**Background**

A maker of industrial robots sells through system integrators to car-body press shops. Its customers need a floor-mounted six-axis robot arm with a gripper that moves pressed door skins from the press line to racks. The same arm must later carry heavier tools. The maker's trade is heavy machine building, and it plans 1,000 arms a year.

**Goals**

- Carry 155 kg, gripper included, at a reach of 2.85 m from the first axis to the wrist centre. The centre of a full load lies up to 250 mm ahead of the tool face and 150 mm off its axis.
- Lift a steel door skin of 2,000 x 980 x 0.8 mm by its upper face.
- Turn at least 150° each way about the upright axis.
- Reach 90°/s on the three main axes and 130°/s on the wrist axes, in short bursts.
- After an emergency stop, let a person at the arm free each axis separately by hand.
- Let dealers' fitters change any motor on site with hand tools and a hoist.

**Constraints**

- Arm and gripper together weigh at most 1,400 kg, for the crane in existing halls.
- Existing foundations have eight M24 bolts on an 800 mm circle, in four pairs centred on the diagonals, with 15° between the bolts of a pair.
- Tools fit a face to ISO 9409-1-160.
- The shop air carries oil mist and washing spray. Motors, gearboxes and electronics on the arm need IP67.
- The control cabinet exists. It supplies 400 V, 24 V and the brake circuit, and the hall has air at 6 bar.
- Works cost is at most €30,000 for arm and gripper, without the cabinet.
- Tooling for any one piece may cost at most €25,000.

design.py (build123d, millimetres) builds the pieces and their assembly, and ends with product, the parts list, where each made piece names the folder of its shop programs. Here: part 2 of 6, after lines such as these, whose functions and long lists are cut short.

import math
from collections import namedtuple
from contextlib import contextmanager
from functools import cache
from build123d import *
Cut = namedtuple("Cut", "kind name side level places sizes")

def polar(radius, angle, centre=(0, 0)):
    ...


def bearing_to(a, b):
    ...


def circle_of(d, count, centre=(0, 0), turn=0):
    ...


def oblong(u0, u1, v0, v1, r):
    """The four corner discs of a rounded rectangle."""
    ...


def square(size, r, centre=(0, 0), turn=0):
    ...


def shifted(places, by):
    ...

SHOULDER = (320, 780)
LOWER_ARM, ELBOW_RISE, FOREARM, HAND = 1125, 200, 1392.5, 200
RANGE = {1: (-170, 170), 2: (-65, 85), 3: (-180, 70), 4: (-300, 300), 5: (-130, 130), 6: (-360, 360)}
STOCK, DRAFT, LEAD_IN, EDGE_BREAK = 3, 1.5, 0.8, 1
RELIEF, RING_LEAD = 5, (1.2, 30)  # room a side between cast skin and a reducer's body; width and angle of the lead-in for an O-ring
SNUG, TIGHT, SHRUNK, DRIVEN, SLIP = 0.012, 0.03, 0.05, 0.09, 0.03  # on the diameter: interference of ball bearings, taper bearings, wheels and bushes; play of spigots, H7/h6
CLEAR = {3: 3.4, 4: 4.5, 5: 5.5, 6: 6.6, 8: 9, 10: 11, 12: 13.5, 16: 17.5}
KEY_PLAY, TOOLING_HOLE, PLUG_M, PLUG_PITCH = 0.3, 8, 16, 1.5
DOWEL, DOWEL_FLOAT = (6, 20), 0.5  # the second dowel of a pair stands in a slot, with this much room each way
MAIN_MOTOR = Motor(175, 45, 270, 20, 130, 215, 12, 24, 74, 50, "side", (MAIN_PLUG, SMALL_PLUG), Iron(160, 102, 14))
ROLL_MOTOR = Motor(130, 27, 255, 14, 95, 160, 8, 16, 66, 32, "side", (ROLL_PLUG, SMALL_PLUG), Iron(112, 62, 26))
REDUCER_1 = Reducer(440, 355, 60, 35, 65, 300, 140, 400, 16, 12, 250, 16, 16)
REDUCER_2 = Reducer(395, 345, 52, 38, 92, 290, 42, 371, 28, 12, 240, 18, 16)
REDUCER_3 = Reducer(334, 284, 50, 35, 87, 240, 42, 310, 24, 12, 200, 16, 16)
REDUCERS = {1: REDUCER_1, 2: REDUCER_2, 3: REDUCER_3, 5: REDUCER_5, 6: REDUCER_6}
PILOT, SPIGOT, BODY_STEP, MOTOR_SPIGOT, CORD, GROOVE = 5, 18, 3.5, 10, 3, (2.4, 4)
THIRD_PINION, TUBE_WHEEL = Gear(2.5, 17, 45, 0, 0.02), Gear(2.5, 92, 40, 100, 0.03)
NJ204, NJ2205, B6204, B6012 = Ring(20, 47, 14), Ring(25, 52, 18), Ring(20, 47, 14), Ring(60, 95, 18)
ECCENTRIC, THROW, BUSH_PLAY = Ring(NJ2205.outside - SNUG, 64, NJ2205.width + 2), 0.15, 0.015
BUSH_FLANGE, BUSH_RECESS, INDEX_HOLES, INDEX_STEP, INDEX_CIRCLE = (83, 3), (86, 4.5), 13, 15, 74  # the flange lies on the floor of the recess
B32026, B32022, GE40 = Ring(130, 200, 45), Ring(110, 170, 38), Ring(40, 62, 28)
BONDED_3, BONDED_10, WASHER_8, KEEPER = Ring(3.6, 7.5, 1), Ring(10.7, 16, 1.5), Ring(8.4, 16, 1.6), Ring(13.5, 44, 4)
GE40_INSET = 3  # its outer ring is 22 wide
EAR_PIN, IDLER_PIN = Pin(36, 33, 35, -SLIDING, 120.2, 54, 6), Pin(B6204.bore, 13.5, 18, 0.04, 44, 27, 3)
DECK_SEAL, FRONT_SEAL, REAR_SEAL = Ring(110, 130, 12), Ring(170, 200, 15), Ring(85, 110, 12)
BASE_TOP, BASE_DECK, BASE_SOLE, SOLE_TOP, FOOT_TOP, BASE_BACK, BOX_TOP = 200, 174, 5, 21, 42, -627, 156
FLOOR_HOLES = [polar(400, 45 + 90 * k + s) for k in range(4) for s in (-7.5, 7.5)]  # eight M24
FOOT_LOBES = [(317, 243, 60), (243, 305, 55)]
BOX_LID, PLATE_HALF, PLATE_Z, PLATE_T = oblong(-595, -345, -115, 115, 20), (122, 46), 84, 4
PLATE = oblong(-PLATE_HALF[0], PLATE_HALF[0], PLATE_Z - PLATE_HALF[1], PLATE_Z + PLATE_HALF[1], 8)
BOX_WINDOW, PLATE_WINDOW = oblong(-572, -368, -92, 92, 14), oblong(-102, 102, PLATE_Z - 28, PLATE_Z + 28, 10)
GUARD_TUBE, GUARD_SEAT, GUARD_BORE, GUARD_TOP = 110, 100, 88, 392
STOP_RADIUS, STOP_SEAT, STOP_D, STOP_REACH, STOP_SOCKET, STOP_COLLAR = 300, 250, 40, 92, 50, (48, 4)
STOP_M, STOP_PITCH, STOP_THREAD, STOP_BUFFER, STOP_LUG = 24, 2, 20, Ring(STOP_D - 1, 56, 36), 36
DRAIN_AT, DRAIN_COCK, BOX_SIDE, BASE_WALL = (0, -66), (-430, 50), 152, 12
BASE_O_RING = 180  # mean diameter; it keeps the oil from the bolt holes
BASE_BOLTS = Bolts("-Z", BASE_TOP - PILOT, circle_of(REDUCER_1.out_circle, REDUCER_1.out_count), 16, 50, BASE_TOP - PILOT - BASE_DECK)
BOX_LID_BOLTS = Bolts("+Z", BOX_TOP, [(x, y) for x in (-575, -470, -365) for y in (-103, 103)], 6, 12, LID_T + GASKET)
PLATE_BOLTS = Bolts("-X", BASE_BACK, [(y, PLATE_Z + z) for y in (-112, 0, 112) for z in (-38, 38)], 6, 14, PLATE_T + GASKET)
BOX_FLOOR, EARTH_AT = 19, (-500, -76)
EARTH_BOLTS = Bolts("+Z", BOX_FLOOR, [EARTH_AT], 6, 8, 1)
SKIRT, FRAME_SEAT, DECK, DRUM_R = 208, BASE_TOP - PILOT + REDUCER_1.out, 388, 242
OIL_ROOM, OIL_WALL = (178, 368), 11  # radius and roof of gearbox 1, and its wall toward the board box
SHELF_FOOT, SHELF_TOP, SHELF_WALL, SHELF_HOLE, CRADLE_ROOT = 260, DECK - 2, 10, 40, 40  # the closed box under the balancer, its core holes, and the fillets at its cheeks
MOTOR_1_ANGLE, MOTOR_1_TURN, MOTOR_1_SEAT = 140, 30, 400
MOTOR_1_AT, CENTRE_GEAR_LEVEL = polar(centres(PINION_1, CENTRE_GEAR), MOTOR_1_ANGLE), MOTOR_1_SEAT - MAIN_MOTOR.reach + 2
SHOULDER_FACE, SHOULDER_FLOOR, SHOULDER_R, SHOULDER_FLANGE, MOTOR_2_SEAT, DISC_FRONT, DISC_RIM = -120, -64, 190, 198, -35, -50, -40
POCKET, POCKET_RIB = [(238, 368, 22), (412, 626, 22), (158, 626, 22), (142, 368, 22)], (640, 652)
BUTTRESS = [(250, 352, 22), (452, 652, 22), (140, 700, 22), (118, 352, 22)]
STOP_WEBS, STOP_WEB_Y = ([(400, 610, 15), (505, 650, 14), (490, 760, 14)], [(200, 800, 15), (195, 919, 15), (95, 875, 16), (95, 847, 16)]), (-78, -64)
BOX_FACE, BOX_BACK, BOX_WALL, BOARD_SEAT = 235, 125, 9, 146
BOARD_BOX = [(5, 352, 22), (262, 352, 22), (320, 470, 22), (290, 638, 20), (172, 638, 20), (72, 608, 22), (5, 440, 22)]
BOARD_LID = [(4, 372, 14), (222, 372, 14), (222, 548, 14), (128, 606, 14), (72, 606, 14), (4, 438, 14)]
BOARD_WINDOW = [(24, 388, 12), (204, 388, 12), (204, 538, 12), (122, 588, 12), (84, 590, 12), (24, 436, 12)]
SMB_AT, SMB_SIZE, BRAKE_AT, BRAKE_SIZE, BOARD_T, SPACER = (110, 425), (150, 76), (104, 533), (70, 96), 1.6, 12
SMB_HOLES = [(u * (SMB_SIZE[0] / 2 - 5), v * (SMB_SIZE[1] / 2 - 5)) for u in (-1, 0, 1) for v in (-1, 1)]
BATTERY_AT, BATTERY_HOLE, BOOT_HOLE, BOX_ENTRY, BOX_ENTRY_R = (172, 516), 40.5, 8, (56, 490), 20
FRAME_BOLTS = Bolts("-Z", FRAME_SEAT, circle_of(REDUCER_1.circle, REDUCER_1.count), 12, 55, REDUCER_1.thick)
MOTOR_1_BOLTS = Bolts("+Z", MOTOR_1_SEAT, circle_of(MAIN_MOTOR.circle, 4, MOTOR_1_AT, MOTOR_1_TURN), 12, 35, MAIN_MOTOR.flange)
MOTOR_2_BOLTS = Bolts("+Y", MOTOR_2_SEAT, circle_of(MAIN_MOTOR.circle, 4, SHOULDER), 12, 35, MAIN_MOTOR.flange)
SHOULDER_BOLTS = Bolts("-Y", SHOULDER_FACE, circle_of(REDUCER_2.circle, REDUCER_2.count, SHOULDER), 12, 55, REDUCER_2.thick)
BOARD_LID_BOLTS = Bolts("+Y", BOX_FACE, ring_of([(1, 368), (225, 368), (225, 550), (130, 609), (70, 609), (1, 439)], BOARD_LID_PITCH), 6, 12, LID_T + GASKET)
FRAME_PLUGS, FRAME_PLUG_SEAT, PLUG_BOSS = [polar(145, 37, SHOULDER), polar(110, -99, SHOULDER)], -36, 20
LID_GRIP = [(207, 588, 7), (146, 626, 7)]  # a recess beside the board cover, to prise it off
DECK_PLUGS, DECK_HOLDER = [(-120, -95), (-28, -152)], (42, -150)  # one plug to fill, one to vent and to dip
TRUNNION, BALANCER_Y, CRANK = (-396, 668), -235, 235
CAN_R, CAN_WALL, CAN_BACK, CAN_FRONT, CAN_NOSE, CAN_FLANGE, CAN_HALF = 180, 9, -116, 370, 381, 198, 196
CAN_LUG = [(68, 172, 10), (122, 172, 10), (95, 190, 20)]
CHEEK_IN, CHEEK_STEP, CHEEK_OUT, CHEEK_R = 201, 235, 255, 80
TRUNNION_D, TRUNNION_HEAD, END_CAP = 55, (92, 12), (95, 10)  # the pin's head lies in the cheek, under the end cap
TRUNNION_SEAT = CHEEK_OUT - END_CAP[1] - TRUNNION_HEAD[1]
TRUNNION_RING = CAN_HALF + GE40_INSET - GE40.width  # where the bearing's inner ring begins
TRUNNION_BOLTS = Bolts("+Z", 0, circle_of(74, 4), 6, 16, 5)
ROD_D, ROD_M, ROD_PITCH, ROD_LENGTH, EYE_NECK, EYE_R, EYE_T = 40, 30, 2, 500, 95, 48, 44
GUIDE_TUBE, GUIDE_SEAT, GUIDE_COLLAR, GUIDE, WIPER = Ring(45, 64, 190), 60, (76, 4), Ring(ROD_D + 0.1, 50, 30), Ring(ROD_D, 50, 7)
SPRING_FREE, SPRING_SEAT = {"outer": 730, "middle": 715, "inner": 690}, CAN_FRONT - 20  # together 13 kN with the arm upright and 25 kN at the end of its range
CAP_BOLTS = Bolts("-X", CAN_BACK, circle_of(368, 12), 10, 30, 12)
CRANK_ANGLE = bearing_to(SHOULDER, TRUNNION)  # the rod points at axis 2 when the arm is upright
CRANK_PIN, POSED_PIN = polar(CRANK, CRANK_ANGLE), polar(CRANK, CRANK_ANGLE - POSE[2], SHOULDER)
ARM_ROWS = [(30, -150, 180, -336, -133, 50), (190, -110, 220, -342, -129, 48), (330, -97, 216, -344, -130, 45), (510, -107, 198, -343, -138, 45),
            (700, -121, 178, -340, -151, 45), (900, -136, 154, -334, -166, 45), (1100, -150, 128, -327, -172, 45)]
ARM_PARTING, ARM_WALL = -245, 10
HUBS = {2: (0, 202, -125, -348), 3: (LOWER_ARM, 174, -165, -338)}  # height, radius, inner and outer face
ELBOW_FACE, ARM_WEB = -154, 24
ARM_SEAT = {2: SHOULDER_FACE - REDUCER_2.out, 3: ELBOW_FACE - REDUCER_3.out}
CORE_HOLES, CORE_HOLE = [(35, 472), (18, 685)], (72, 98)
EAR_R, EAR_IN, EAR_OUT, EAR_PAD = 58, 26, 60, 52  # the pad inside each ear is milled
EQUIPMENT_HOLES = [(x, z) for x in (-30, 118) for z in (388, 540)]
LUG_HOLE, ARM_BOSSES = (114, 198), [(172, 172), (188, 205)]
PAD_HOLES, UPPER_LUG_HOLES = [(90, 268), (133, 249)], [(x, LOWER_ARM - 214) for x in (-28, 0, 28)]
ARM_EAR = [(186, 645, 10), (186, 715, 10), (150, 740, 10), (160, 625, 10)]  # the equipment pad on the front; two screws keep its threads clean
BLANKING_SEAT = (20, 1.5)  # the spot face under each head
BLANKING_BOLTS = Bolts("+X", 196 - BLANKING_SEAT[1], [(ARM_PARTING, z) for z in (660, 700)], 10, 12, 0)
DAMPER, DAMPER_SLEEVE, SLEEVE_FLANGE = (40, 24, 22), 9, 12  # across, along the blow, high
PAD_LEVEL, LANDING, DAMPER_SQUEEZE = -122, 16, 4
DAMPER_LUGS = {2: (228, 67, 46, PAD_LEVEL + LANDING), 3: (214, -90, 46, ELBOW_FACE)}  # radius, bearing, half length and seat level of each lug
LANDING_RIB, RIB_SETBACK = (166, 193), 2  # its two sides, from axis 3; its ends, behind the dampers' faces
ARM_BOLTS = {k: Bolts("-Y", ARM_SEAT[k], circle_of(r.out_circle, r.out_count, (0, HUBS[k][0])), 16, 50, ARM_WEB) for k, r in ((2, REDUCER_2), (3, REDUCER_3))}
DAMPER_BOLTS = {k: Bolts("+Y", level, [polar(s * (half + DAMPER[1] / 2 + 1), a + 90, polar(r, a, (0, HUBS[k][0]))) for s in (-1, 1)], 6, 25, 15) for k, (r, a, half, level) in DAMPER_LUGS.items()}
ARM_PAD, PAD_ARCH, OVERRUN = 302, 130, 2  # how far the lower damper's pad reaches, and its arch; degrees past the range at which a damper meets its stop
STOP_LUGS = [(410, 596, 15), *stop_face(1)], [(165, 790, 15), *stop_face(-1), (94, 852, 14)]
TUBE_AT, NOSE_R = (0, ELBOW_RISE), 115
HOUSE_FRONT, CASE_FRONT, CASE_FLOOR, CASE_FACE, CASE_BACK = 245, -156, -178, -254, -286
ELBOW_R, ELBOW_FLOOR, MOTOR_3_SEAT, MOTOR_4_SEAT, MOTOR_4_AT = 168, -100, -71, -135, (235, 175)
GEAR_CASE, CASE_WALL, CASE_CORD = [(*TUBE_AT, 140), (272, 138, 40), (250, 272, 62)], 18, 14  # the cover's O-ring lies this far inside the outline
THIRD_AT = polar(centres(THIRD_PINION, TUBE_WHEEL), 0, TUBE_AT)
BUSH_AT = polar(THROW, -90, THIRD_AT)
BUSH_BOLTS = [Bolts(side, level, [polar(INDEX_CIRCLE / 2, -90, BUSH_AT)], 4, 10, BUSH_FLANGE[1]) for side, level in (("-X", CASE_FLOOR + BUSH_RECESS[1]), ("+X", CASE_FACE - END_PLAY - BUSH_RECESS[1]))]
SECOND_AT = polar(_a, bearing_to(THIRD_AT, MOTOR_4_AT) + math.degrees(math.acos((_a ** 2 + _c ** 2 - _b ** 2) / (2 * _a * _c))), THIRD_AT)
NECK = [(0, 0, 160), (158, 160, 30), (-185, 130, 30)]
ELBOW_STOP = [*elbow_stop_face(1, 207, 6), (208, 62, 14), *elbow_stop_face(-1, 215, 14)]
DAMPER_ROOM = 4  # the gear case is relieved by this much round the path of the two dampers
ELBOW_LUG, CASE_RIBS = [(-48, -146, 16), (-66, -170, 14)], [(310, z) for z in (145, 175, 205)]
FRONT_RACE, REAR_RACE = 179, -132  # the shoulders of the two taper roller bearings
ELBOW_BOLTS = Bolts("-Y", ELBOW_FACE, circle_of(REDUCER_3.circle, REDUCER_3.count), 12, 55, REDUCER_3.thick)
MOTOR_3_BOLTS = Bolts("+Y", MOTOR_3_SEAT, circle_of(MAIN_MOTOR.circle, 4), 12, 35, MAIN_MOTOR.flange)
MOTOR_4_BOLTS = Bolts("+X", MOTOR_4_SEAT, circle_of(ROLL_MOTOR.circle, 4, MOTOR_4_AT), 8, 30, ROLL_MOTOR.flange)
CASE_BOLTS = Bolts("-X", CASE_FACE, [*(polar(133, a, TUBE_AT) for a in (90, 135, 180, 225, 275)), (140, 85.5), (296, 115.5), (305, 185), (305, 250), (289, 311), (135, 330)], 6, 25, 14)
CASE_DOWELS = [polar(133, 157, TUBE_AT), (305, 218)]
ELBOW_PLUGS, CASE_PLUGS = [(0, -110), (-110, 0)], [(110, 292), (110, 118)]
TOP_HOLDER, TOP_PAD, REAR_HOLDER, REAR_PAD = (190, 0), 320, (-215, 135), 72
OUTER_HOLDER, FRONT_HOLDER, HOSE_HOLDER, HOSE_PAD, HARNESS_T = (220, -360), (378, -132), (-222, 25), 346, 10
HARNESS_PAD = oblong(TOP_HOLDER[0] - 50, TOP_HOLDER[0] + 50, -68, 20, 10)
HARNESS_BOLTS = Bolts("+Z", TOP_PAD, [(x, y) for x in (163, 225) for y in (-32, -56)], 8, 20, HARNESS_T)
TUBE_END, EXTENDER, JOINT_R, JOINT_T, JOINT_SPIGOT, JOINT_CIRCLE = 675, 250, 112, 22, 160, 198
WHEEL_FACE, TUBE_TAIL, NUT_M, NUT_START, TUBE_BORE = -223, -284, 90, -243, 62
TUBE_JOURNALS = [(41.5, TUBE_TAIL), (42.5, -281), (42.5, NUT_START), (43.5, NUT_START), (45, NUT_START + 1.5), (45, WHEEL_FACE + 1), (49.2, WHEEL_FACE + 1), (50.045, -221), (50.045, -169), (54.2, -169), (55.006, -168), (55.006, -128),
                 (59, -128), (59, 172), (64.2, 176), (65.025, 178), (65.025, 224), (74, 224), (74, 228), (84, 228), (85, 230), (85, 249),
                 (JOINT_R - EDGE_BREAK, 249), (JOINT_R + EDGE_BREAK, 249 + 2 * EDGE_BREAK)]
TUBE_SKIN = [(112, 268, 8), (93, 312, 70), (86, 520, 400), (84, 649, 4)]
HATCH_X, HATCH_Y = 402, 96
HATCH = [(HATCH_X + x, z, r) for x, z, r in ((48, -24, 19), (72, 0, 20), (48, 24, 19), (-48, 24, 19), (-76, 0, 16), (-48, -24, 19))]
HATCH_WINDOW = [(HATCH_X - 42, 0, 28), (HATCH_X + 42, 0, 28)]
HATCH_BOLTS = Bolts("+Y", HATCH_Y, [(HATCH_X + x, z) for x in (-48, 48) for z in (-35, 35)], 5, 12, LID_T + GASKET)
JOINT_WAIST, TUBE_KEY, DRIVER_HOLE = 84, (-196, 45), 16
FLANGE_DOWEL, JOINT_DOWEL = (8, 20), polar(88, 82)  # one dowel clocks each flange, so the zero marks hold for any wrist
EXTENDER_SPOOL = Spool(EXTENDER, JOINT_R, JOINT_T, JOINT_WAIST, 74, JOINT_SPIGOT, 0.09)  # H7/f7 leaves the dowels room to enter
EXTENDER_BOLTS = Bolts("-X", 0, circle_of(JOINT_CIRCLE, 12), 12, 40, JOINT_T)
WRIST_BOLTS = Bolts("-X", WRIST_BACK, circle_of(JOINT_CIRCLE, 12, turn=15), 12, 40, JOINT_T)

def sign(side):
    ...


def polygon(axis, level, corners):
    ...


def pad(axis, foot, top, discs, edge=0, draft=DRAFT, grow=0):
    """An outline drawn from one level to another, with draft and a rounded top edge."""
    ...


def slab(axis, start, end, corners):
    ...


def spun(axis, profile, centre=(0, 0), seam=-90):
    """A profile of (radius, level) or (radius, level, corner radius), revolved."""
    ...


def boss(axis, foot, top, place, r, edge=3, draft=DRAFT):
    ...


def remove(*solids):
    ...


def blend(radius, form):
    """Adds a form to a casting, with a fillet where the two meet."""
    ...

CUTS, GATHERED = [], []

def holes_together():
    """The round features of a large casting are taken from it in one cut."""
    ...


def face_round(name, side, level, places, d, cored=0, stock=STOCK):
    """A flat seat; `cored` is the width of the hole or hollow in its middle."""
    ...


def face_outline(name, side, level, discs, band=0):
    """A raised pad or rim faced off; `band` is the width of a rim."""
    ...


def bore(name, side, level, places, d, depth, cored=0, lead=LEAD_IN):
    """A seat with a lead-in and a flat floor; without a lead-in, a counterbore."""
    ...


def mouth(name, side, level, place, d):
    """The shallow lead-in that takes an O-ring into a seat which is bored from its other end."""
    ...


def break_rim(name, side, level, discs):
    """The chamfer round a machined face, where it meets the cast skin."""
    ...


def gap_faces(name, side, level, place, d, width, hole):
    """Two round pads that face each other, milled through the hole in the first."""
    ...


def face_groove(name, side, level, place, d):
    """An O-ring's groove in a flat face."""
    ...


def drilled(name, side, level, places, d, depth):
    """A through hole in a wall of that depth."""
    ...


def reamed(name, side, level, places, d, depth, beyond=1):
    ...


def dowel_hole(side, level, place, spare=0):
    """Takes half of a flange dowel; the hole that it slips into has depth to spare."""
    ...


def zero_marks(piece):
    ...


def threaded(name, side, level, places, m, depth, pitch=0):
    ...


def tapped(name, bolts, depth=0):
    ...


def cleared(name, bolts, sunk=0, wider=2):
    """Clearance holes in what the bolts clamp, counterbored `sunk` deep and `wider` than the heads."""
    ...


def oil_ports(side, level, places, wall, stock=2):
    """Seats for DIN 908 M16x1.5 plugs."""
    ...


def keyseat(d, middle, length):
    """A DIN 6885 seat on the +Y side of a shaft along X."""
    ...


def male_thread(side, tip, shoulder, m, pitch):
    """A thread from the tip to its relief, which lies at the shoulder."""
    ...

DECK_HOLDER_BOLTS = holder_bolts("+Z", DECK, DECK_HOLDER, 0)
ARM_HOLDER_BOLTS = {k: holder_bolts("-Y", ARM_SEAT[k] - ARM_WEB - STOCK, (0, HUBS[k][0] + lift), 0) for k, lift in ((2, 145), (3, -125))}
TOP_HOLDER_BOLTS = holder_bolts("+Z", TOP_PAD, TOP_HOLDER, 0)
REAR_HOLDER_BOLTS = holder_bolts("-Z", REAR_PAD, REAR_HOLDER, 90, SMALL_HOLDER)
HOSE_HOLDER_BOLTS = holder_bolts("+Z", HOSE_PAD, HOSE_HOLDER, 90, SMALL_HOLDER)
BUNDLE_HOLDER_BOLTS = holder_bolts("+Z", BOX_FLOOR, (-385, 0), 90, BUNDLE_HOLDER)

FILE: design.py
CASE_O_RING = [(u, v, r - CASE_CORD) for u, v, r in GEAR_CASE]


# ======== Castings. Each has its skin, the rooms that cores leave, and then its machining.
def mirrored(discs, sx, sy):
    return [(sx * x, sy * y, r) for x, y, r in discs][::sx * sy]


QUARTERS = [(1, 1), (-1, 1), (-1, -1), (1, -1)]


def reducer_room(reducer, face, floor, place):
    """The core of gearbox 2 or 3: a land with stock for the spigot, a relief round the body, and the way to the motor."""
    land, wide, way_out = reducer.spigot / 2 - STOCK, reducer.spigot / 2 - BODY_STEP + RELIEF, MAIN_MOTOR.spigot / 2 - STOCK
    return spun("Y", [(0, face - 40), (land, face - 40), (land, face + SPIGOT), (wide, face + SPIGOT + RELIEF), (wide, floor, RELIEF), (way_out, floor), (way_out, floor + 60), (0, floor + 60)], place)


def gearbox_seats(k, face, floor, motor_seat, place):
    """The seats of reducer and motor are bored from one side, so that the input gear runs on the reducer's axis. The first runs out in the relief."""
    bore(f"reducer {k} spigot", "-Y", face, [place], REDUCERS[k].spigot, SPIGOT + RELIEF + STOCK, cored=REDUCERS[k].spigot - 2 * STOCK)
    bore(f"motor {k} spigot", "-Y", floor, [place], MAIN_MOTOR.spigot, motor_seat - floor + STOCK + 1, cored=MAIN_MOTOR.spigot - 2 * STOCK)
    mouth(f"motor {k} lead-in", "+Y", motor_seat, place, MAIN_MOTOR.spigot)


@cache
def base_skin():
    with BuildPart() as skin:
        add(pad("Z", BASE_SOLE, SOLE_TOP, [d for q in QUARTERS for d in mirrored(FOOT_LOBES, *q)], 6, grow=-4))
        add(spun("Z", [(0, 20), (325, 20), (322, 30), (296, 34, 25), (260, 125, 120), (230, BASE_TOP, 14), (0, BASE_TOP)]))
        blend(5, pad("Z", BASE_SOLE, BOX_TOP - 4, oblong(BASE_BACK + 3, -180, -BOX_SIDE, BOX_SIDE, 24), 14))
        for q in QUARTERS:
            blend(4, pad("Z", BASE_SOLE, FOOT_TOP + STOCK, mirrored(FOOT_LOBES, *q), 6))
            add(pad("Z", BASE_SOLE, -STOCK, mirrored(FOOT_LOBES, *q)))
        rib = pad("Z", 20, 150, [(230, 0, 13), (420, 0, 13)]) & slab("Y", -20, 20, [(200, 0), (440, 0), (440, 25), (245, 140), (200, 140)])
        blend(5, PolarLocations(0, 4, 45) * rib)
        add(pad("Z", 140, BOX_TOP + STOCK, BOX_LID))
        blend(8, pad("Z", 140, BASE_TOP - 2, oblong(-STOP_RADIUS - 28, -215, -STOP_LUG / 2, STOP_LUG / 2, 8), 4))  # the stop pin meets this lug
        add(pad("X", BASE_BACK + 12, BASE_BACK - STOCK, PLATE, draft=0))
    return skin.part


@cache
def base_room():
    with BuildPart() as room:
        add(spun("Z", [(0, -40), (292, -40), (294, BASE_SOLE), (249, 120, 100), (227, BASE_DECK - STOCK, 25), (47, BASE_DECK - STOCK), (47, BASE_TOP), (46, 240), (0, 240)]))
        add(pad("Z", BOX_FLOOR, BOX_TOP - 20, oblong(BASE_BACK + 22, -150, BASE_WALL - BOX_SIDE, BOX_SIDE - BASE_WALL, 14), 8))
        add(pad("Z", 120, 200, BOX_WINDOW))
        add(pad("X", BASE_BACK - 20, BASE_BACK + 40, PLATE_WINDOW, draft=0))
    return room.part


def make_base():
    with BuildPart() as base, holes_together():
        add(base_skin())
        remove(base_room())
        drilled("tooling holes", "+Z", SOLE_TOP, [(x, y) for x in (-165, 165) for y in (-325, 325)], TOOLING_HOLE, SOLE_TOP - BASE_SOLE)
        for q in QUARTERS:
            face_outline("foot", "-Z", 0, mirrored(FOOT_LOBES, *q))
        bore("guide sleeve seats", "-Z", 0, [FLOOR_HOLES[0], FLOOR_HOLES[4]], 45, 14)
        bore("reducer 1 pilot", "+Z", BASE_TOP, [(0, 0)], REDUCER_1.carrier, PILOT, cored=94)
        bore("guard tube seat", "+Z", BASE_BOLTS.level, [(0, 0)], GUARD_SEAT, 28, cored=94)
        face_groove("O-ring groove", "+Z", BASE_BOLTS.level, (0, 0), BASE_O_RING)
        cleared("reducer 1 screws", BASE_BOLTS, STOCK)
        face_round("floor bolt seats", "+Z", FOOT_TOP, FLOOR_HOLES, 56)
        drilled("floor bolt holes", "+Z", FOOT_TOP, FLOOR_HOLES, 30, FOOT_TOP)
        face_outline("cover rim", "+Z", BOX_TOP, BOX_LID, 26)
        tapped("cover screws", BOX_LID_BOLTS)
        CUTS.append(Cut("flank", "connector plate seat", "+Z", PLATE_Z + PLATE_HALF[1], [(BASE_BACK, -PLATE_HALF[0]), (BASE_BACK, PLATE_HALF[0])], dict(depth=2 * PLATE_HALF[1] + 1)))
        remove(slab("X", BASE_BACK - 10, BASE_BACK, [(-150, 0), (150, 0), (150, 150), (-150, 150)]))
        tapped("connector plate screws", PLATE_BOLTS)
        tapped("earth screw", EARTH_BOLTS)
        tapped("bundle holder", BUNDLE_HOLDER_BOLTS)
        threaded("drain nipple", "-Z", BASE_DECK - STOCK, [DRAIN_AT], PLUG_M, BASE_TOP - BASE_DECK - PILOT + 1, PLUG_PITCH)
        threaded("drain cock", "-Y", -BOX_SIDE, [DRAIN_COCK], PLUG_M, BASE_WALL + 6, PLUG_PITCH)
        zero_marks("base")
    return base.part


CRADLE = [(*TRUNNION, CHEEK_R), (-345, SHELF_FOOT + 30, 30), (-205, SHELF_FOOT + 30, 30)]
SHELF = [(-290, -50, 40), (-290, -420, 40), (-205, -420, 40), (40, -150, 40), (-100, -50, 40)]  # ties the balancer's cradle to the drum
SHELF_HOLES = [(-310, -95), (-310, -245), (-310, -395), (-225, -380), (-150, -265)]
CRADLE_POCKET = [(-368, 565, 50), (-358, 465, 20), (-290, 465, 20)]
CRADLE_FIELD = [(*TRUNNION, CHEEK_R - 14), (-335, 505, 66)]
GUSSET, GUSSET_T = [(-300, -22, 14), (-150, -22, 14), (-195, 85, 14)], 24  # one at the shelf's floor and one at its top lead the inner cheek into the drum
BEAM_ROOM = [(-345, SHELF_FOOT + 30, 30 - SHELF_WALL), (-250, SHELF_FOOT + 30, 30 - SHELF_WALL), (-240, SHELF_TOP - 21, 21 - SHELF_WALL), (-375, SHELF_TOP - 21, 21 - SHELF_WALL)]


def cradle():
    """Two cheeks and the beam between them, in one U."""
    with BuildPart() as form:
        add(pad("Y", BALANCER_Y - CHEEK_STEP, BALANCER_Y + CHEEK_STEP, CRADLE, draft=0))
        fillet(form.faces().filter_by(Axis.Y).edges(), 10)
        remove(pad("X", -600, 0, oblong(BALANCER_Y - CHEEK_IN, BALANCER_Y + CHEEK_IN, SHELF_TOP, 900, CRADLE_ROOT), draft=0))
        fillet(form.edges(Select.NEW), 4)
        for s in (-1, 1):
            add(pad("Y", BALANCER_Y + s * (CHEEK_STEP - 2), BALANCER_Y + s * CHEEK_OUT, CRADLE_FIELD, 14))
            remove(pad("Y", BALANCER_Y + s * (CHEEK_IN - 1), BALANCER_Y + s * (CHEEK_STEP - 14), CRADLE_POCKET, 8))
            remove(pad("Y", BALANCER_Y + s * CHEEK_IN, BALANCER_Y + s * (CHEEK_OUT - 14), [(-362, 563, 34), (-338, 505, 38)], 8))
    return form.part


def drum():
    return spun("Z", [(0, SKIRT), (DRUM_R, SKIRT, 5), (DRUM_R - 2, 296, 25), (204, 326, 25), (200, DECK, 22), (0, DECK)])


@cache
def frame_skin():
    with BuildPart() as buttress:
        add(pad("Y", SHOULDER_FACE + 4, BOX_BACK + 15, BUTTRESS, draft=0))
        fillet(buttress.faces().sort_by(Axis.Y)[0].edges(), 12)
        add(slab("X", 0, 600, [(-130, 300), (150, 300), (150, 420), (40, 500, 200), (-55, 690), (-55, 740), (-130, 740)]), mode=Mode.INTERSECT)
        remove(pad("Y", BOX_BACK + 20, SHOULDER_FACE + 28, POCKET, 12, draft=1))
    with BuildPart() as skin:
        add(drum())
        blend(8, pad("Z", SHELF_FOOT, SHELF_TOP, SHELF, 16))
        add(cradle())
        for level in (SHELF_FOOT, SHELF_TOP - GUSSET_T):
            add(pad("Z", level, level + GUSSET_T, GUSSET, 6))
        add(pad("Z", 300, MOTOR_1_SEAT + STOCK, square(190, 16, MOTOR_1_AT, MOTOR_1_TURN)))
        add(pad("Z", STOP_SEAT - STOCK, STOP_SEAT + 88, [(205, 0, 28), (STOP_RADIUS, 0, 40)], 10))
        add(buttress.part)
        add(spun("Y", [(0, SHOULDER_FACE - STOCK), (SHOULDER_FLANGE, SHOULDER_FACE - STOCK), (SHOULDER_FLANGE, SHOULDER_FACE + 29, 5), (SHOULDER_R, SHOULDER_FACE + 37, 5),
                       (SHOULDER_R - 1, DISC_RIM, 7), (SHOULDER_R - 16, DISC_RIM, 6), (SHOULDER_R - 26, DISC_FRONT, 10), (0, DISC_FRONT)], SHOULDER))
        add(pad("Y", DISC_FRONT - 8, DISC_FRONT + 30, oblong(150, 456, *POCKET_RIB, 5), 3))
        blend(5, pad("Y", DISC_FRONT - 5, MOTOR_2_SEAT + STOCK, square(182, 14, SHOULDER)))
        for lug, web in zip(STOP_LUGS, STOP_WEBS):
            add(pad("Y", SHOULDER_FACE + 2, STOP_WEB_Y[0] + 3, lug, 6))
            add(pad("Y", *STOP_WEB_Y, web, 6))
        add([boss("Y", DISC_FRONT - 5, FRAME_PLUG_SEAT + 2, place, PLUG_BOSS) for place in FRAME_PLUGS])
        add(pad("Y", BOX_BACK, BOX_FACE - 8, BOARD_BOX, 10))
        blend(4, pad("Y", BOX_FACE - 25, BOX_FACE + STOCK, BOARD_LID, draft=0))
        remove(pad("Y", BOX_FACE, BOX_FACE - 13, LID_GRIP, 3))
    return skin.part


@cache
def frame_room():
    r, roof = OIL_ROOM
    with BuildPart() as hollow:
        add(pad("Z", SHELF_FOOT + SHELF_WALL, SHELF_TOP - SHELF_WALL, SHELF, 8, grow=-SHELF_WALL))
        add([pad("Y", BALANCER_Y, BALANCER_Y + s * (CHEEK_STEP - 18), BEAM_ROOM, 8, draft=0) for s in (-1, 1)])
        remove(spun("Z", [(0, 240), (DRUM_R + 9, 240), (DRUM_R - 1, 296, 25), (205, 326, 25), (201, DECK), (0, DECK)]))
        add([boss("Z", SHELF_FOOT - 10, SHELF_FOOT + 2 * SHELF_WALL, place, SHELF_HOLE / 2, 0) for place in SHELF_HOLES])
    with BuildPart() as box:
        add(pad("Y", BOX_FACE - 22, BOX_BACK + BOX_WALL, BOARD_BOX, 5, draft=0, grow=-BOX_WALL - 1))
        remove(boss("Z", 300, roof + OIL_WALL, (0, 0), r + OIL_WALL, 22, 0))  # keeps the oil from the boards
    with BuildPart() as room:
        add(spun("Z", [(0, 180), (226, 180), (225, FRAME_SEAT - STOCK), (174.5, FRAME_SEAT - STOCK), (174.5, 278), (r, 284), (r, roof, 18), (62, roof), (62, 420), (0, 420)]))
        add(pad("Z", 318, roof + 2, square(150, 26, MOTOR_1_AT, MOTOR_1_TURN), 8))
        add(boss("Z", 340, 430, MOTOR_1_AT, MAIN_MOTOR.spigot / 2 - STOCK, 0, 0))
        add([hollow.part, box.part, reducer_room(REDUCER_2, SHOULDER_FACE, SHOULDER_FLOOR, SHOULDER)])
        add(pad("Y", BOX_FACE - 30, BOX_FACE + 30, BOARD_WINDOW, draft=0))
        add(boss("Y", BOX_BACK - 2, BOX_BACK + 20, BOX_ENTRY, BOX_ENTRY_R - STOCK, 0, 0))
        for u, v in SMB_HOLES:
            remove(boss("Y", BOX_BACK + BOX_WALL - 1, BOARD_SEAT + STOCK, (SMB_AT[0] + u, SMB_AT[1] + v), 8, 0))
    return room.part


def make_frame():
    with BuildPart() as frame, holes_together():
        add(frame_skin())
        remove(frame_room())
        drilled("tooling holes", "+Z", SHELF_TOP, SHELF_HOLES, TOOLING_HOLE, SHELF_WALL)
        drilled("tooling holes", "+Y", STOP_WEB_Y[1], [(102, 864), (495, 665)], TOOLING_HOLE, STOP_WEB_Y[1] - SHOULDER_FACE - 2)
        face_round("reducer 1 seat", "-Z", FRAME_SEAT, [(0, 0)], 446, cored=349)
        bore("reducer 1 spigot", "-Z", FRAME_SEAT, [(0, 0)], REDUCER_1.spigot, 25, cored=349)
        tapped("reducer 1 screws", FRAME_BOLTS)
        face_round("stop pin seat", "-Z", STOP_SEAT, [(STOP_RADIUS, 0)], STOP_D + 14)
        bore("stop pin socket", "-Z", STOP_SEAT, [(STOP_RADIUS, 0)], STOP_D, STOP_SOCKET)
        threaded("stop pin", "-Z", STOP_SEAT + STOP_SOCKET, [(STOP_RADIUS, 0)], STOP_M, STOP_THREAD + 2, STOP_PITCH)
        face_outline("motor 1 seat", "+Z", MOTOR_1_SEAT, square(186, 14, MOTOR_1_AT, MOTOR_1_TURN), 66)
        bore("motor 1 spigot", "+Z", MOTOR_1_SEAT, [MOTOR_1_AT], MAIN_MOTOR.spigot, MOTOR_SPIGOT + 2, cored=124)
        tapped("motor 1 screws", MOTOR_1_BOLTS)
        bore("deck seal relief", "+Z", MOTOR_1_SEAT + STOCK, [(0, 0)], DECK_SEAL.outside + 16, MOTOR_1_SEAT + STOCK - DECK + 2, cored=124, lead=0)
        bore("deck seal", "+Z", DECK - 2, [(0, 0)], DECK_SEAL.outside, DECK_SEAL.width, cored=124)
        oil_ports("+Z", DECK - 2, DECK_PLUGS, 22)
        tapped("harness holder", DECK_HOLDER_BOLTS)
        face_round("reducer 2 seat", "-Y", SHOULDER_FACE, [SHOULDER], 2 * SHOULDER_FLANGE + 4, cored=REDUCER_2.spigot - 2 * STOCK)
        tapped("reducer 2 screws", SHOULDER_BOLTS)
        face_outline("motor 2 seat", "+Y", MOTOR_2_SEAT, square(182, 14, SHOULDER), 64)
        gearbox_seats(2, SHOULDER_FACE, SHOULDER_FLOOR, MOTOR_2_SEAT, SHOULDER)
        tapped("motor 2 screws", MOTOR_2_BOLTS)
        oil_ports("+Y", FRAME_PLUG_SEAT, FRAME_PLUGS, FRAME_PLUG_SEAT - SHOULDER_FLOOR, 5)
        face_outline("board cover rim", "+Y", BOX_FACE, BOARD_LID, 30)
        tapped("board cover screws", BOARD_LID_BOLTS)
        posts = shifted(SMB_HOLES, SMB_AT)
        face_round("board posts", "+Y", BOARD_SEAT, posts, 18)
        threaded("board spacers", "+Y", BOARD_SEAT, posts, 3, 8)
        bore("grommet seat", "+Y", BOX_BACK + BOX_WALL, [BOX_ENTRY], 2 * BOX_ENTRY_R, BOX_WALL + 2, cored=2 * (BOX_ENTRY_R - STOCK), lead=0)
        for side in ("+Y", "-Y"):
            seat = BALANCER_Y + sign(side) * TRUNNION_SEAT
            bore("trunnion head", side, BALANCER_Y + sign(side) * CHEEK_OUT, [TRUNNION], END_CAP[0], CHEEK_OUT - TRUNNION_SEAT)
            bore("trunnion pin seat", side, seat, [TRUNNION], TRUNNION_D, TRUNNION_SEAT - CHEEK_IN + 1)
            tapped("trunnion screws", TRUNNION_BOLTS._replace(side=side, level=seat, places=shifted(TRUNNION_BOLTS.places, TRUNNION)))
        zero_marks("frame")
    return frame.part


@cache
def can_skin():
    with BuildPart() as skin:
        add(spun("X", [(0, CAN_BACK - STOCK), (CAN_FLANGE, CAN_BACK - STOCK), (CAN_FLANGE, -88, 6), (CAN_R, -84, 8), (CAN_R, CAN_FRONT - 5, 22), (48, CAN_FRONT, 8), (42, CAN_NOSE + STOCK), (0, CAN_NOSE + STOCK)]))
        for s in (-1, 1):
            blend(10, boss("Y", s * 150, s * (CAN_HALF + STOCK), (0, 0), 50, 0))
        for s in (-1, 1):
            add(pad("Y", 0, s * 10, CAN_LUG, 3))  # lifting lug
    return skin.part


@cache
def can_room():
    cored = GUIDE_TUBE.outside / 2 - STOCK
    with BuildPart() as room:
        add(spun("X", [(0, -190), (CAN_R - CAN_WALL, -185), (CAN_R - CAN_WALL, SPRING_SEAT, 4), (cored, SPRING_SEAT), (cored, 420), (0, 421)]))
        remove(spun("X", [(75, SPRING_SEAT + 1), (87, SPRING_SEAT + 1), (85, SPRING_SEAT - 12, 3), (77, SPRING_SEAT - 12, 3)]))  # centres the inner spring
        remove(spun("X", [(cored, SPRING_SEAT + 1), (48, SPRING_SEAT + 1), (44, CAN_NOSE - GUIDE_SEAT, 3), (cored, CAN_NOSE - GUIDE_SEAT)]))  # holds the guide tube
    return room.part


def make_balancer_housing():
    with BuildPart() as can:
        add(can_skin())
        remove(can_room())
        drilled("tooling holes", "+X", CAN_FRONT, circle_of(132, 6), TOOLING_HOLE, 20)  # they also vent the housing
        face_round("cap seat", "-X", CAN_BACK, [(0, 0)], 2 * CAN_FLANGE + 4, cored=336)
        break_rim("cap seat", "-X", CAN_BACK, [(0, 0, CAN_FLANGE)])
        tapped("cap screws", CAP_BOLTS)
        face_round("nose", "+X", CAN_NOSE, [(0, 0)], 92, cored=54)
        bore("guide tube seat", "+X", CAN_NOSE, [(0, 0)], GUIDE_TUBE.outside, GUIDE_SEAT + 1, cored=GUIDE_TUBE.outside - 2 * STOCK)
        for side in ("+Y", "-Y"):
            face_round("trunnion boss", side, sign(side) * CAN_HALF, [(0, 0)], 102)
            bore("trunnion bearing", side, sign(side) * CAN_HALF, [(0, 0)], GE40.outside - SNUG, GE40.width - 2 * GE40_INSET)
            bore("trunnion passage", side, sign(side) * (TRUNNION_RING + GE40_INSET), [(0, 0)], 56, 7, lead=0)
        drilled("lifting eye", "+Y", 10, [(95, 194)], 14, 20)
    return can.part


@cache
def cap_casting():
    return spun("X", [(0, -170), (118, -170, 100), (170, -148, 10), (173, -140, 2), (CAN_FLANGE - 1, -139, 5), (CAN_FLANGE, CAN_BACK + STOCK), (168, CAN_BACK + STOCK), (164, -136, 12), (116, -159, 90), (0, -159)])


def make_balancer_cap():
    with BuildPart() as cap:
        add(cap_casting())
        threaded("tooling holes", "-X", -170, circle_of(170, 4), 10, 14)  # jacking screws in them push the piston until the crank pin is free
        face_round("joint face", "+X", CAN_BACK, [(0, 0)], 2 * CAN_FLANGE + 4, cored=330)
        break_rim("joint face", "+X", CAN_BACK, [(0, 0, CAN_FLANGE)])
        cleared("cap screws", CAP_BOLTS, 13)
    return cap.part

def arm_loft(wall=0):
    sections = []
    for z, back, front, outer, inner, r in ARM_ROWS:
        x0, x1, y0, y1, r = back + wall, front - wall, outer + wall, inner - wall, r - wall
        sections.append(polygon("Z", z, [(x1, ARM_PARTING), (x1 - 6, y1, r), (x0 + 6, y1, r), (x0, ARM_PARTING), (x0 + 6, y0, r), (x1 - 6, y0, r)]))
    with BuildPart() as form:
        loft(sections)
    return form.part


def hub_form(k, shrink=0):
    z, r, inner, outer = HUBS[k]
    return spun("Y", [(0, inner), (r - shrink - 4, inner, 7), (r - shrink, ARM_PARTING), (r - shrink - 6, outer, 12), (0, outer)], (0, z), -90 if k == 2 else 90)


def flange_room(k):
    """Radius and level of the room that a hub leaves for its reducer's flange and screws."""
    reducer = REDUCERS[k]
    return reducer.flange / 2 + 6, ARM_SEAT[k] + reducer.out - reducer.thick - reducer.m - 3


def damper_lug(k, half, across, r, reach=0):
    """With a reach, its far side is arched."""
    radius, angle, *_ = DAMPER_LUGS[k]
    middle, discs = polar(radius, angle, (0, HUBS[k][0])), oblong(-across, reach - radius - 16 if reach else across, -half, half, r)
    if reach:
        discs.insert(1, (reach - radius - PAD_ARCH, 0, PAD_ARCH))
    return [(*polar(v, angle + 90, polar(u, angle, middle)), corner) for u, v, corner in discs]


@cache
def arm_skin():
    with BuildPart() as skin:
        add(arm_loft())
        add([hub_form(2), hub_form(3)])
        for s in (-1, 1):
            add(pad("Y", ARM_PARTING, BALANCER_Y + s * (EAR_OUT + STOCK), [(*CRANK_PIN, EAR_R), (-120, -105, 30), (-150, 75, 30)], 8))
        for k, (_, _, half, level) in DAMPER_LUGS.items():
            top = min(level, PAD_LEVEL)
            blend(4, pad("Y", top - 24, top, damper_lug(k, half + 30, 26 - 4 * (k == 2), 10, ARM_PAD * (k == 2)), 3))
            add(pad("Y", level - 2, level + DAMPER[2] - 2 + STOCK, damper_lug(k, half, 20, 6)))
        add(pad("Y", PAD_LEVEL - 4, PAD_LEVEL + LANDING, damper_lug(2, DAMPER_LUGS[2][2] + 1 + DAMPER[1] - DAMPER_SQUEEZE, 21, 3)))
        r, _, half, level = DAMPER_LUGS[3]
        end, (near, far) = half + 1 + DAMPER[1] - RIB_SETBACK, (LOWER_ARM - u for u in LANDING_RIB)
        add(pad("Y", level - 22, level + LANDING, oblong(-end, end, far, near, 3), 2))
        add(pad("Y", level - 2, level + LANDING, oblong(-half, half, LOWER_ARM - r, (near + far) / 2, 6)))  # joins the rib to the lug
        add([boss("Y", -150, -121, place, 13) for place in ARM_BOSSES])
        for top in (ARM_PARTING - 30, ARM_PARTING + 30):
            add(pad("Y", ARM_PARTING, top, ARM_EAR, 4))
        for k, (z, r, inner, outer) in HUBS.items():
            seat, floor, (wide, step) = ARM_SEAT[k], ARM_SEAT[k] - ARM_WEB - STOCK, flange_room(k)
            remove(spun("Y", [(0, inner + 40), (wide + 1.5, inner + 40), (wide, step, 3), (r - 22, step), (r - 24, seat + PILOT, 8), (66, seat + PILOT), (60, seat - 4), (0, seat - 4)], (0, z)))
            remove(boss("Y", outer - 10, floor, (0, z), r - 22, 10))
    return skin.part


def core_hole(place, foot, top, draft):
    return pad("Y", foot, top, [(*polar(s * (CORE_HOLE[1] - CORE_HOLE[0]) / 2, 95, place), CORE_HOLE[0] / 2 + 1) for s in (-1, 1)], draft=draft)


@cache
def arm_room():
    with BuildPart() as room:
        add(arm_loft(ARM_WALL))
        remove(hub_form(2, 9), hub_form(3, 9))
        remove(*(boss("Y", -100, flange_room(k)[1] - ARM_WALL, (0, HUBS[k][0]), flange_room(k)[0] + ARM_WALL + 2, 10) for k in HUBS))
        add([core_hole(p, -190, -90, DRAFT) for p in CORE_HOLES])
        add(pad("Z", 150, 230, oblong(-45, 55, -312, -240, 25), draft=0))  # harness ways into both hubs
        add(pad("Z", LOWER_ARM - 200, LOWER_ARM - 125, oblong(-50, 50, -319, -270, 20), draft=0))
    return room.part


@cache
def arm_fork():
    """The cored gap between the two ears that take the balancer's eye, with room for it to swing."""
    walls = BALANCER_Y - EAR_IN - STOCK, BALANCER_Y + EAR_IN + STOCK
    with BuildPart() as gap:
        add(slab("Y", *walls, [(-330, -170), (-110, -170), (-110, 0), (-165, 135), (-330, 135)]))
        remove(boss("Y", -300, -180, (0, 0), HUBS[2][1] + 2, 0, 0))
        necks = [polar(EYE_NECK, angle + bearing_to(polar(CRANK, CRANK_ANGLE - angle, SHOULDER), TRUNNION), CRANK_PIN) for angle in RANGE[2]]
        add(pad("Y", *walls, [(*CRANK_PIN, EYE_R + 4), (*necks[0], 33), (*polar(EYE_NECK, CRANK_ANGLE, CRANK_PIN), 33), (*necks[1], 33)], draft=0))
        remove(*(boss("Y", wall + s, wall - 2 * s * STOCK, CRANK_PIN, EAR_PAD / 2, 1) for s, wall in zip((-1, 1), walls)))
    return gap.part


def make_lower_arm():
    with BuildPart() as arm, holes_together():
        add(arm_skin())
        remove(arm_room(), arm_fork())
        for k, reducer in ((2, REDUCER_2), (3, REDUCER_3)):
            drilled("tooling holes", "+Y", ARM_SEAT[k] - 4, [(x, HUBS[k][0]) for x in (-35, 35)], TOOLING_HOLE, 23)
            bore(f"reducer {k} pilot", "+Y", ARM_SEAT[k] + PILOT, [(0, HUBS[k][0])], reducer.carrier, PILOT, cored=120)
            cleared(f"reducer {k} screws", ARM_BOLTS[k], STOCK)
            face_outline("damper lug", "+Y", DAMPER_LUGS[k][3] + DAMPER[2] - 2, damper_lug(k, DAMPER_LUGS[k][2], 20, 6))
            tapped("dampers", DAMPER_BOLTS[k])
            tapped("harness holder", ARM_HOLDER_BOLTS[k])
        gap_faces("fork", "-Y", BALANCER_Y - EAR_IN, CRANK_PIN, EAR_PAD + 1, 2 * EAR_IN, EAR_PIN.d)
        face_round("pin head seat", "-Y", BALANCER_Y - EAR_OUT, [CRANK_PIN], 60)
        face_round("keeper seat", "+Y", BALANCER_Y + EAR_OUT, [CRANK_PIN], KEEPER.outside + 6)
        for level, d in ((BALANCER_Y - EAR_OUT, EAR_PIN.d), (BALANCER_Y + EAR_IN - STOCK, EAR_PIN.seat)):
            reamed("balancer pin seat", "-Y", level, [CRANK_PIN], d, EAR_OUT - EAR_IN + STOCK + 1)
        threaded("equipment holes", "+Y", -131, EQUIPMENT_HOLES, 12, 27)
        threaded("equipment holes", "+Y", -121, ARM_BOSSES, 10, 12)
        threaded("equipment holes", "+Y", PAD_LEVEL, PAD_HOLES, 8, 10)
        threaded("equipment holes", "+Y", DAMPER_LUGS[3][3] + DAMPER[2] - 2, UPPER_LUG_HOLES, 8, 12)
        face_round("blanking screw seats", "+X", BLANKING_BOLTS.level, BLANKING_BOLTS.places, BLANKING_SEAT[0], stock=BLANKING_SEAT[1])
        tapped("blanking screws", BLANKING_BOLTS)
        threaded("transport lock", "+Y", DAMPER_LUGS[2][3] + DAMPER[2] - 2, [LUG_HOLE], 16, 24)
        zero_marks("lower arm")
    return arm.part


@cache
def house_skin():
    with BuildPart() as neck:
        add(pad("Y", -112, 70, NECK, draft=0))
        add(slab("X", -300, 300, [(-120, -200), (-92, -200), (-92, -90, 60), (-20, 50, 120), (60, 110), (60, 220), (-120, 220)]), mode=Mode.INTERSECT)
        remove(pad("Y", 80, -86, [(0, 0, 142), (144, 160, 24), (-158, 112, 24)], 10, draft=1))
    with BuildPart() as skin:
        add(spun("X", [(0, -170), (118, -170), (103, -125, 40), (103, 115, 80), (NOSE_R, 160, 40), (NOSE_R, HOUSE_FRONT + STOCK), (0, HOUSE_FRONT + STOCK)], TUBE_AT))
        blend(6, pad("X", CASE_FLOOR - 8, CASE_FRONT, GEAR_CASE, 14, draft=1, grow=-5))
        add(pad("X", CASE_FACE - STOCK, CASE_FLOOR, GEAR_CASE, 3, draft=1))
        r, _, half, level = DAMPER_LUGS[3]
        remove(boss("Y", level, level + DAMPER[2] + DAMPER_ROOM, (0, 0), math.hypot(r + DAMPER[0] / 2, half + 1 + DAMPER[1]) + DAMPER_ROOM, 6))
        add([boss("X", CASE_FACE + 4, CASE_FLOOR - 18, place, 6) for place in CASE_RIBS])
        add(pad("X", CASE_FRONT - 20, MOTOR_4_SEAT + STOCK, square(134, 12, MOTOR_4_AT)))
        add(boss("X", CASE_FRONT - 10, CASE_FRONT + 8, THIRD_AT, ECCENTRIC.outside / 2 + 9, 6))
        add(neck.part)
        add(spun("Y", [(0, ELBOW_FACE - STOCK), (ELBOW_R, ELBOW_FACE - STOCK), (ELBOW_R - 1, -102, 12), (138, -84, 20), (0, -84)], seam=90))
        blend(5, pad("Y", -90, MOTOR_3_SEAT + STOCK, square(180, 14)))
        add(pad("Y", -100, ELBOW_FACE + 3, ELBOW_STOP, 4))
        add(pad("Y", -122, -78, ELBOW_LUG, 5))
        blend(3, pad("Z", 275, TOP_PAD + STOCK, HARNESS_PAD))
        blend(4, pad("Z", 98, REAR_PAD, oblong(REAR_HOLDER[0] - 16, REAR_HOLDER[0] + 16, REAR_HOLDER[1] - 38, REAR_HOLDER[1] + 38, 8), 3))
        add(pad("Z", HOSE_PAD - 12, HOSE_PAD, oblong(HOSE_HOLDER[0] - 14, HOSE_HOLDER[0] + 14, HOSE_HOLDER[1] - 40, HOSE_HOLDER[1] + 40, 8), 2, draft=30, grow=6))  # carries the tool hose
    return skin.part


@cache
def house_room():
    with BuildPart() as room:
        add(spun("X", [(0, -200), (78, -200), (78, -120), (90, -105), (90, 130), (92, 150), (92, FRONT_RACE + STOCK), (97, FRONT_RACE + STOCK), (97, 290), (0, 290)], TUBE_AT))
        add(pad("X", CASE_FACE - 30, CASE_FLOOR, GEAR_CASE, 3, draft=0.5, grow=-CASE_WALL))
        add(boss("X", -200, -100, MOTOR_4_AT, ROLL_MOTOR.spigot / 2 - STOCK, 0, 0))
        add(reducer_room(REDUCER_3, ELBOW_FACE, ELBOW_FLOOR, (0, 0)))
    return room.part


def shaft_seats(lock, level, play=0):
    """The blind seats of the two pinion shafts' bearings, the third one's in its eccentric bush, which the screw `lock` holds."""
    side = lock.side
    bore("second shaft bearing", side, level, [SECOND_AT], NJ204.outside - SNUG, NJ204.width + play)
    bore("bearing relief", side, level - sign(side) * (NJ204.width + play), [SECOND_AT], NJ204.outside - 8, 1.5, lead=0)
    bore("bush flange recess", side, level, [BUSH_AT], BUSH_RECESS[0], BUSH_RECESS[1] + play, lead=0)
    bore("eccentric bush seat", side, lock.level, [BUSH_AT], ECCENTRIC.outside, ECCENTRIC.width - BUSH_RECESS[1] + 0.5)
    tapped("bush screw", lock)


def make_arm_housing():
    with BuildPart() as house, holes_together():
        add(house_skin())
        remove(house_room())
        face_round("reducer 3 seat", "-Y", ELBOW_FACE, [(0, 0)], 2 * ELBOW_R + 4, cored=REDUCER_3.spigot - 2 * STOCK)
        break_rim("reducer 3 seat", "-Y", ELBOW_FACE, [(0, 0, ELBOW_R)])
        tapped("reducer 3 screws", ELBOW_BOLTS)
        face_outline("motor 3 seat", "+Y", MOTOR_3_SEAT, square(180, 14), 62)
        gearbox_seats(3, ELBOW_FACE, ELBOW_FLOOR, MOTOR_3_SEAT, (0, 0))
        tapped("motor 3 screws", MOTOR_3_BOLTS)
        oil_ports("+Y", -86, ELBOW_PLUGS, 16)
        face_outline("gear case rim", "-X", CASE_FACE, GEAR_CASE, CASE_WALL + 2)
        break_rim("gear case rim", "-X", CASE_FACE, GEAR_CASE)
        bore("rear taper bearing", "-X", CASE_FLOOR, [TUBE_AT], B32022.outside - TIGHT, REAR_RACE - CASE_FLOOR, cored=156)
        shaft_seats(BUSH_BOLTS[0], CASE_FLOOR)
        tapped("gear cover screws", CASE_BOLTS)
        reamed("gear cover dowels", "-X", CASE_FACE, CASE_DOWELS, DOWEL[0], 12)
        face_round("nose", "+X", HOUSE_FRONT, [TUBE_AT], 234, cored=194)
        break_rim("nose", "+X", HOUSE_FRONT, [(*TUBE_AT, NOSE_R)])
        bore("front taper bearing and seal", "+X", HOUSE_FRONT, [TUBE_AT], B32026.outside - TIGHT, HOUSE_FRONT - FRONT_RACE, cored=184)
        face_outline("motor 4 seat", "+X", MOTOR_4_SEAT, square(134, 12, MOTOR_4_AT), 48)
        bore("motor 4 spigot", "+X", MOTOR_4_SEAT, [MOTOR_4_AT], ROLL_MOTOR.spigot, MOTOR_SPIGOT + 2, cored=89)
        tapped("motor 4 screws", MOTOR_4_BOLTS)
        face_outline("harness pad", "+Z", TOP_PAD, HARNESS_PAD)
        break_rim("harness pad", "+Z", TOP_PAD, [(u, v, r - 1) for u, v, r in HARNESS_PAD])  # less its draft
        tapped("harness bracket screws", HARNESS_BOLTS)
        tapped("top harness holder", TOP_HOLDER_BOLTS)
        tapped("rear harness holder", REAR_HOLDER_BOLTS)
        tapped("tool hose holder", HOSE_HOLDER_BOLTS)
        zero_marks("arm housing")
    return house.part


@cache
def tube_skin():
    with BuildPart() as skin:
        add(spun("X", [(0, TUBE_TAIL - STOCK), (48, TUBE_TAIL - STOCK), (49, -228), (54, -224), (54, -175), (59, -171), (62, -128), (62, 168), (68, 174), (68, 220), (87, 224), (88, 245), (112, 246),
                       *TUBE_SKIN, (JOINT_R, TUBE_END - JOINT_T - STOCK, 2), (JOINT_R, TUBE_END + STOCK), (0, TUBE_END + STOCK)]))
        blend(6, pad("Y", 55, HATCH_Y + STOCK, HATCH, draft=8, grow=7))
    return skin.part


@cache
def tube_room():
    with BuildPart() as room:
        add(spun("X", [(0, TUBE_TAIL - 62), (TUBE_BORE / 2, TUBE_TAIL - 60), (TUBE_BORE / 2, -160), (46, -110), (48, 232, 20), (88, 272, 15), (80, 310, 60), (74, 520), (70, TUBE_END + 60), (0, TUBE_END + 63)]))
        add(pad("Y", 40, HATCH_Y + 40, HATCH_WINDOW))
    return room.part


def lathe_cut(name, side, line, kind="lathe"):
    """Turns a casting down to a rising line of (radius, x), from the end that `side` names."""
    CUTS.append(Cut(kind, name, side, 0, line, {}))
    clear_r, clear_x = line[-1][0] + 2 * STOCK, line[0][1] + sign(side) * 2 * STOCK
    remove(spun("X", [*line, (clear_r, line[-1][1]), (clear_r, clear_x), (line[0][0], clear_x)]))


def flange_back(side, level, waist, r, raw):
    """The face that a flange's screws bear on. It runs out on a slope into the cast fillet, and its rim is broken; `raw` is the flange's radius as cast."""
    out, foot, run = sign(side), waist + 5.5, STOCK + 1
    past = level - out * 2 * EDGE_BREAK
    lathe_cut("back of the flange", side, [(foot - run, level + out * run), (foot, level), (r - EDGE_BREAK, level), (r + EDGE_BREAK, past), (raw + 2 * EDGE_BREAK, past)], "back")


def make_forearm_tube():
    with BuildPart() as tube:
        add(tube_skin())
        remove(tube_room())
        lathe_cut("tail and journals", "-X", [(TUBE_BORE / 2 - 2, TUBE_TAIL), *TUBE_JOURNALS])
        male_thread("-X", NUT_START, WHEEL_FACE + 1, NUT_M, 2)
        flange_back("-X", TUBE_END - JOINT_T, JOINT_WAIST, JOINT_R, JOINT_R)
        face_round("flange", "+X", TUBE_END, [(0, 0)], 2 * JOINT_R + 4, cored=136)
        break_rim("flange", "+X", TUBE_END, [(0, 0, JOINT_R)])
        bore("extender pilot", "+X", TUBE_END, [(0, 0)], JOINT_SPIGOT, PILOT + 1, cored=140)
        drilled("extender screws", "+X", TUBE_END, EXTENDER_BOLTS.places, CLEAR[12], JOINT_T)
        dowel_hole("+X", TUBE_END, JOINT_DOWEL, 2)
        keyseat(TUBE_WHEEL.bore, *TUBE_KEY)
        face_outline("hatch rim", "+Y", HATCH_Y, HATCH, 24)
        tapped("hatch screws", HATCH_BOLTS)
        zero_marks("forearm tube")
    return tube.part


def spool_skin(size):
    """A cast tube with a flange and a spigot at each end, with its stock."""
    end = [(0, -PILOT - STOCK - 1), (size.spigot / 2 + STOCK, -PILOT - STOCK + 1), (size.spigot / 2 + STOCK, -STOCK), (size.r + STOCK, 1 - STOCK), (size.r + STOCK, size.thick + 1.5), (size.waist, size.thick + 2.5, 3)]
    return spun("X", end + [(p[0], size.length - p[1], *p[2:]) for p in reversed(end)])


def spool(size):
    add(spool_skin(size))
    remove(boss("X", -40, size.length + 40, (0, 0), size.bore, 0, 0))
    fit = (size.spigot - size.play) / 2
    end = [(size.bore - 2, -PILOT), (fit - 1, -PILOT), (fit, 1 - PILOT), (fit, 0), (size.r - 1, 0), (size.r, 1), (size.r, size.thick + STOCK)]
    for side, line, far in (("-X", end, size.length - size.thick), ("+X", [(r, size.length - x) for r, x in end], size.thick)):
        lathe_cut("spigot and flange", side, line)
        flange_back(side, far, size.waist, size.r, size.r + STOCK)


def make_arm_extender():
    with BuildPart() as extender:
        spool(EXTENDER_SPOOL)
        tapped("tube screws", EXTENDER_BOLTS, JOINT_T + 4)
        drilled("wrist screws", "+X", EXTENDER, WRIST_BOLTS.places, CLEAR[12], JOINT_T)
        drilled("driver holes", "-X", 0, WRIST_BOLTS.places, DRIVER_HOLE, JOINT_T)
        dowel_hole("-X", 0, JOINT_DOWEL)
        dowel_hole("+X", EXTENDER, JOINT_DOWEL)
    return extender.part
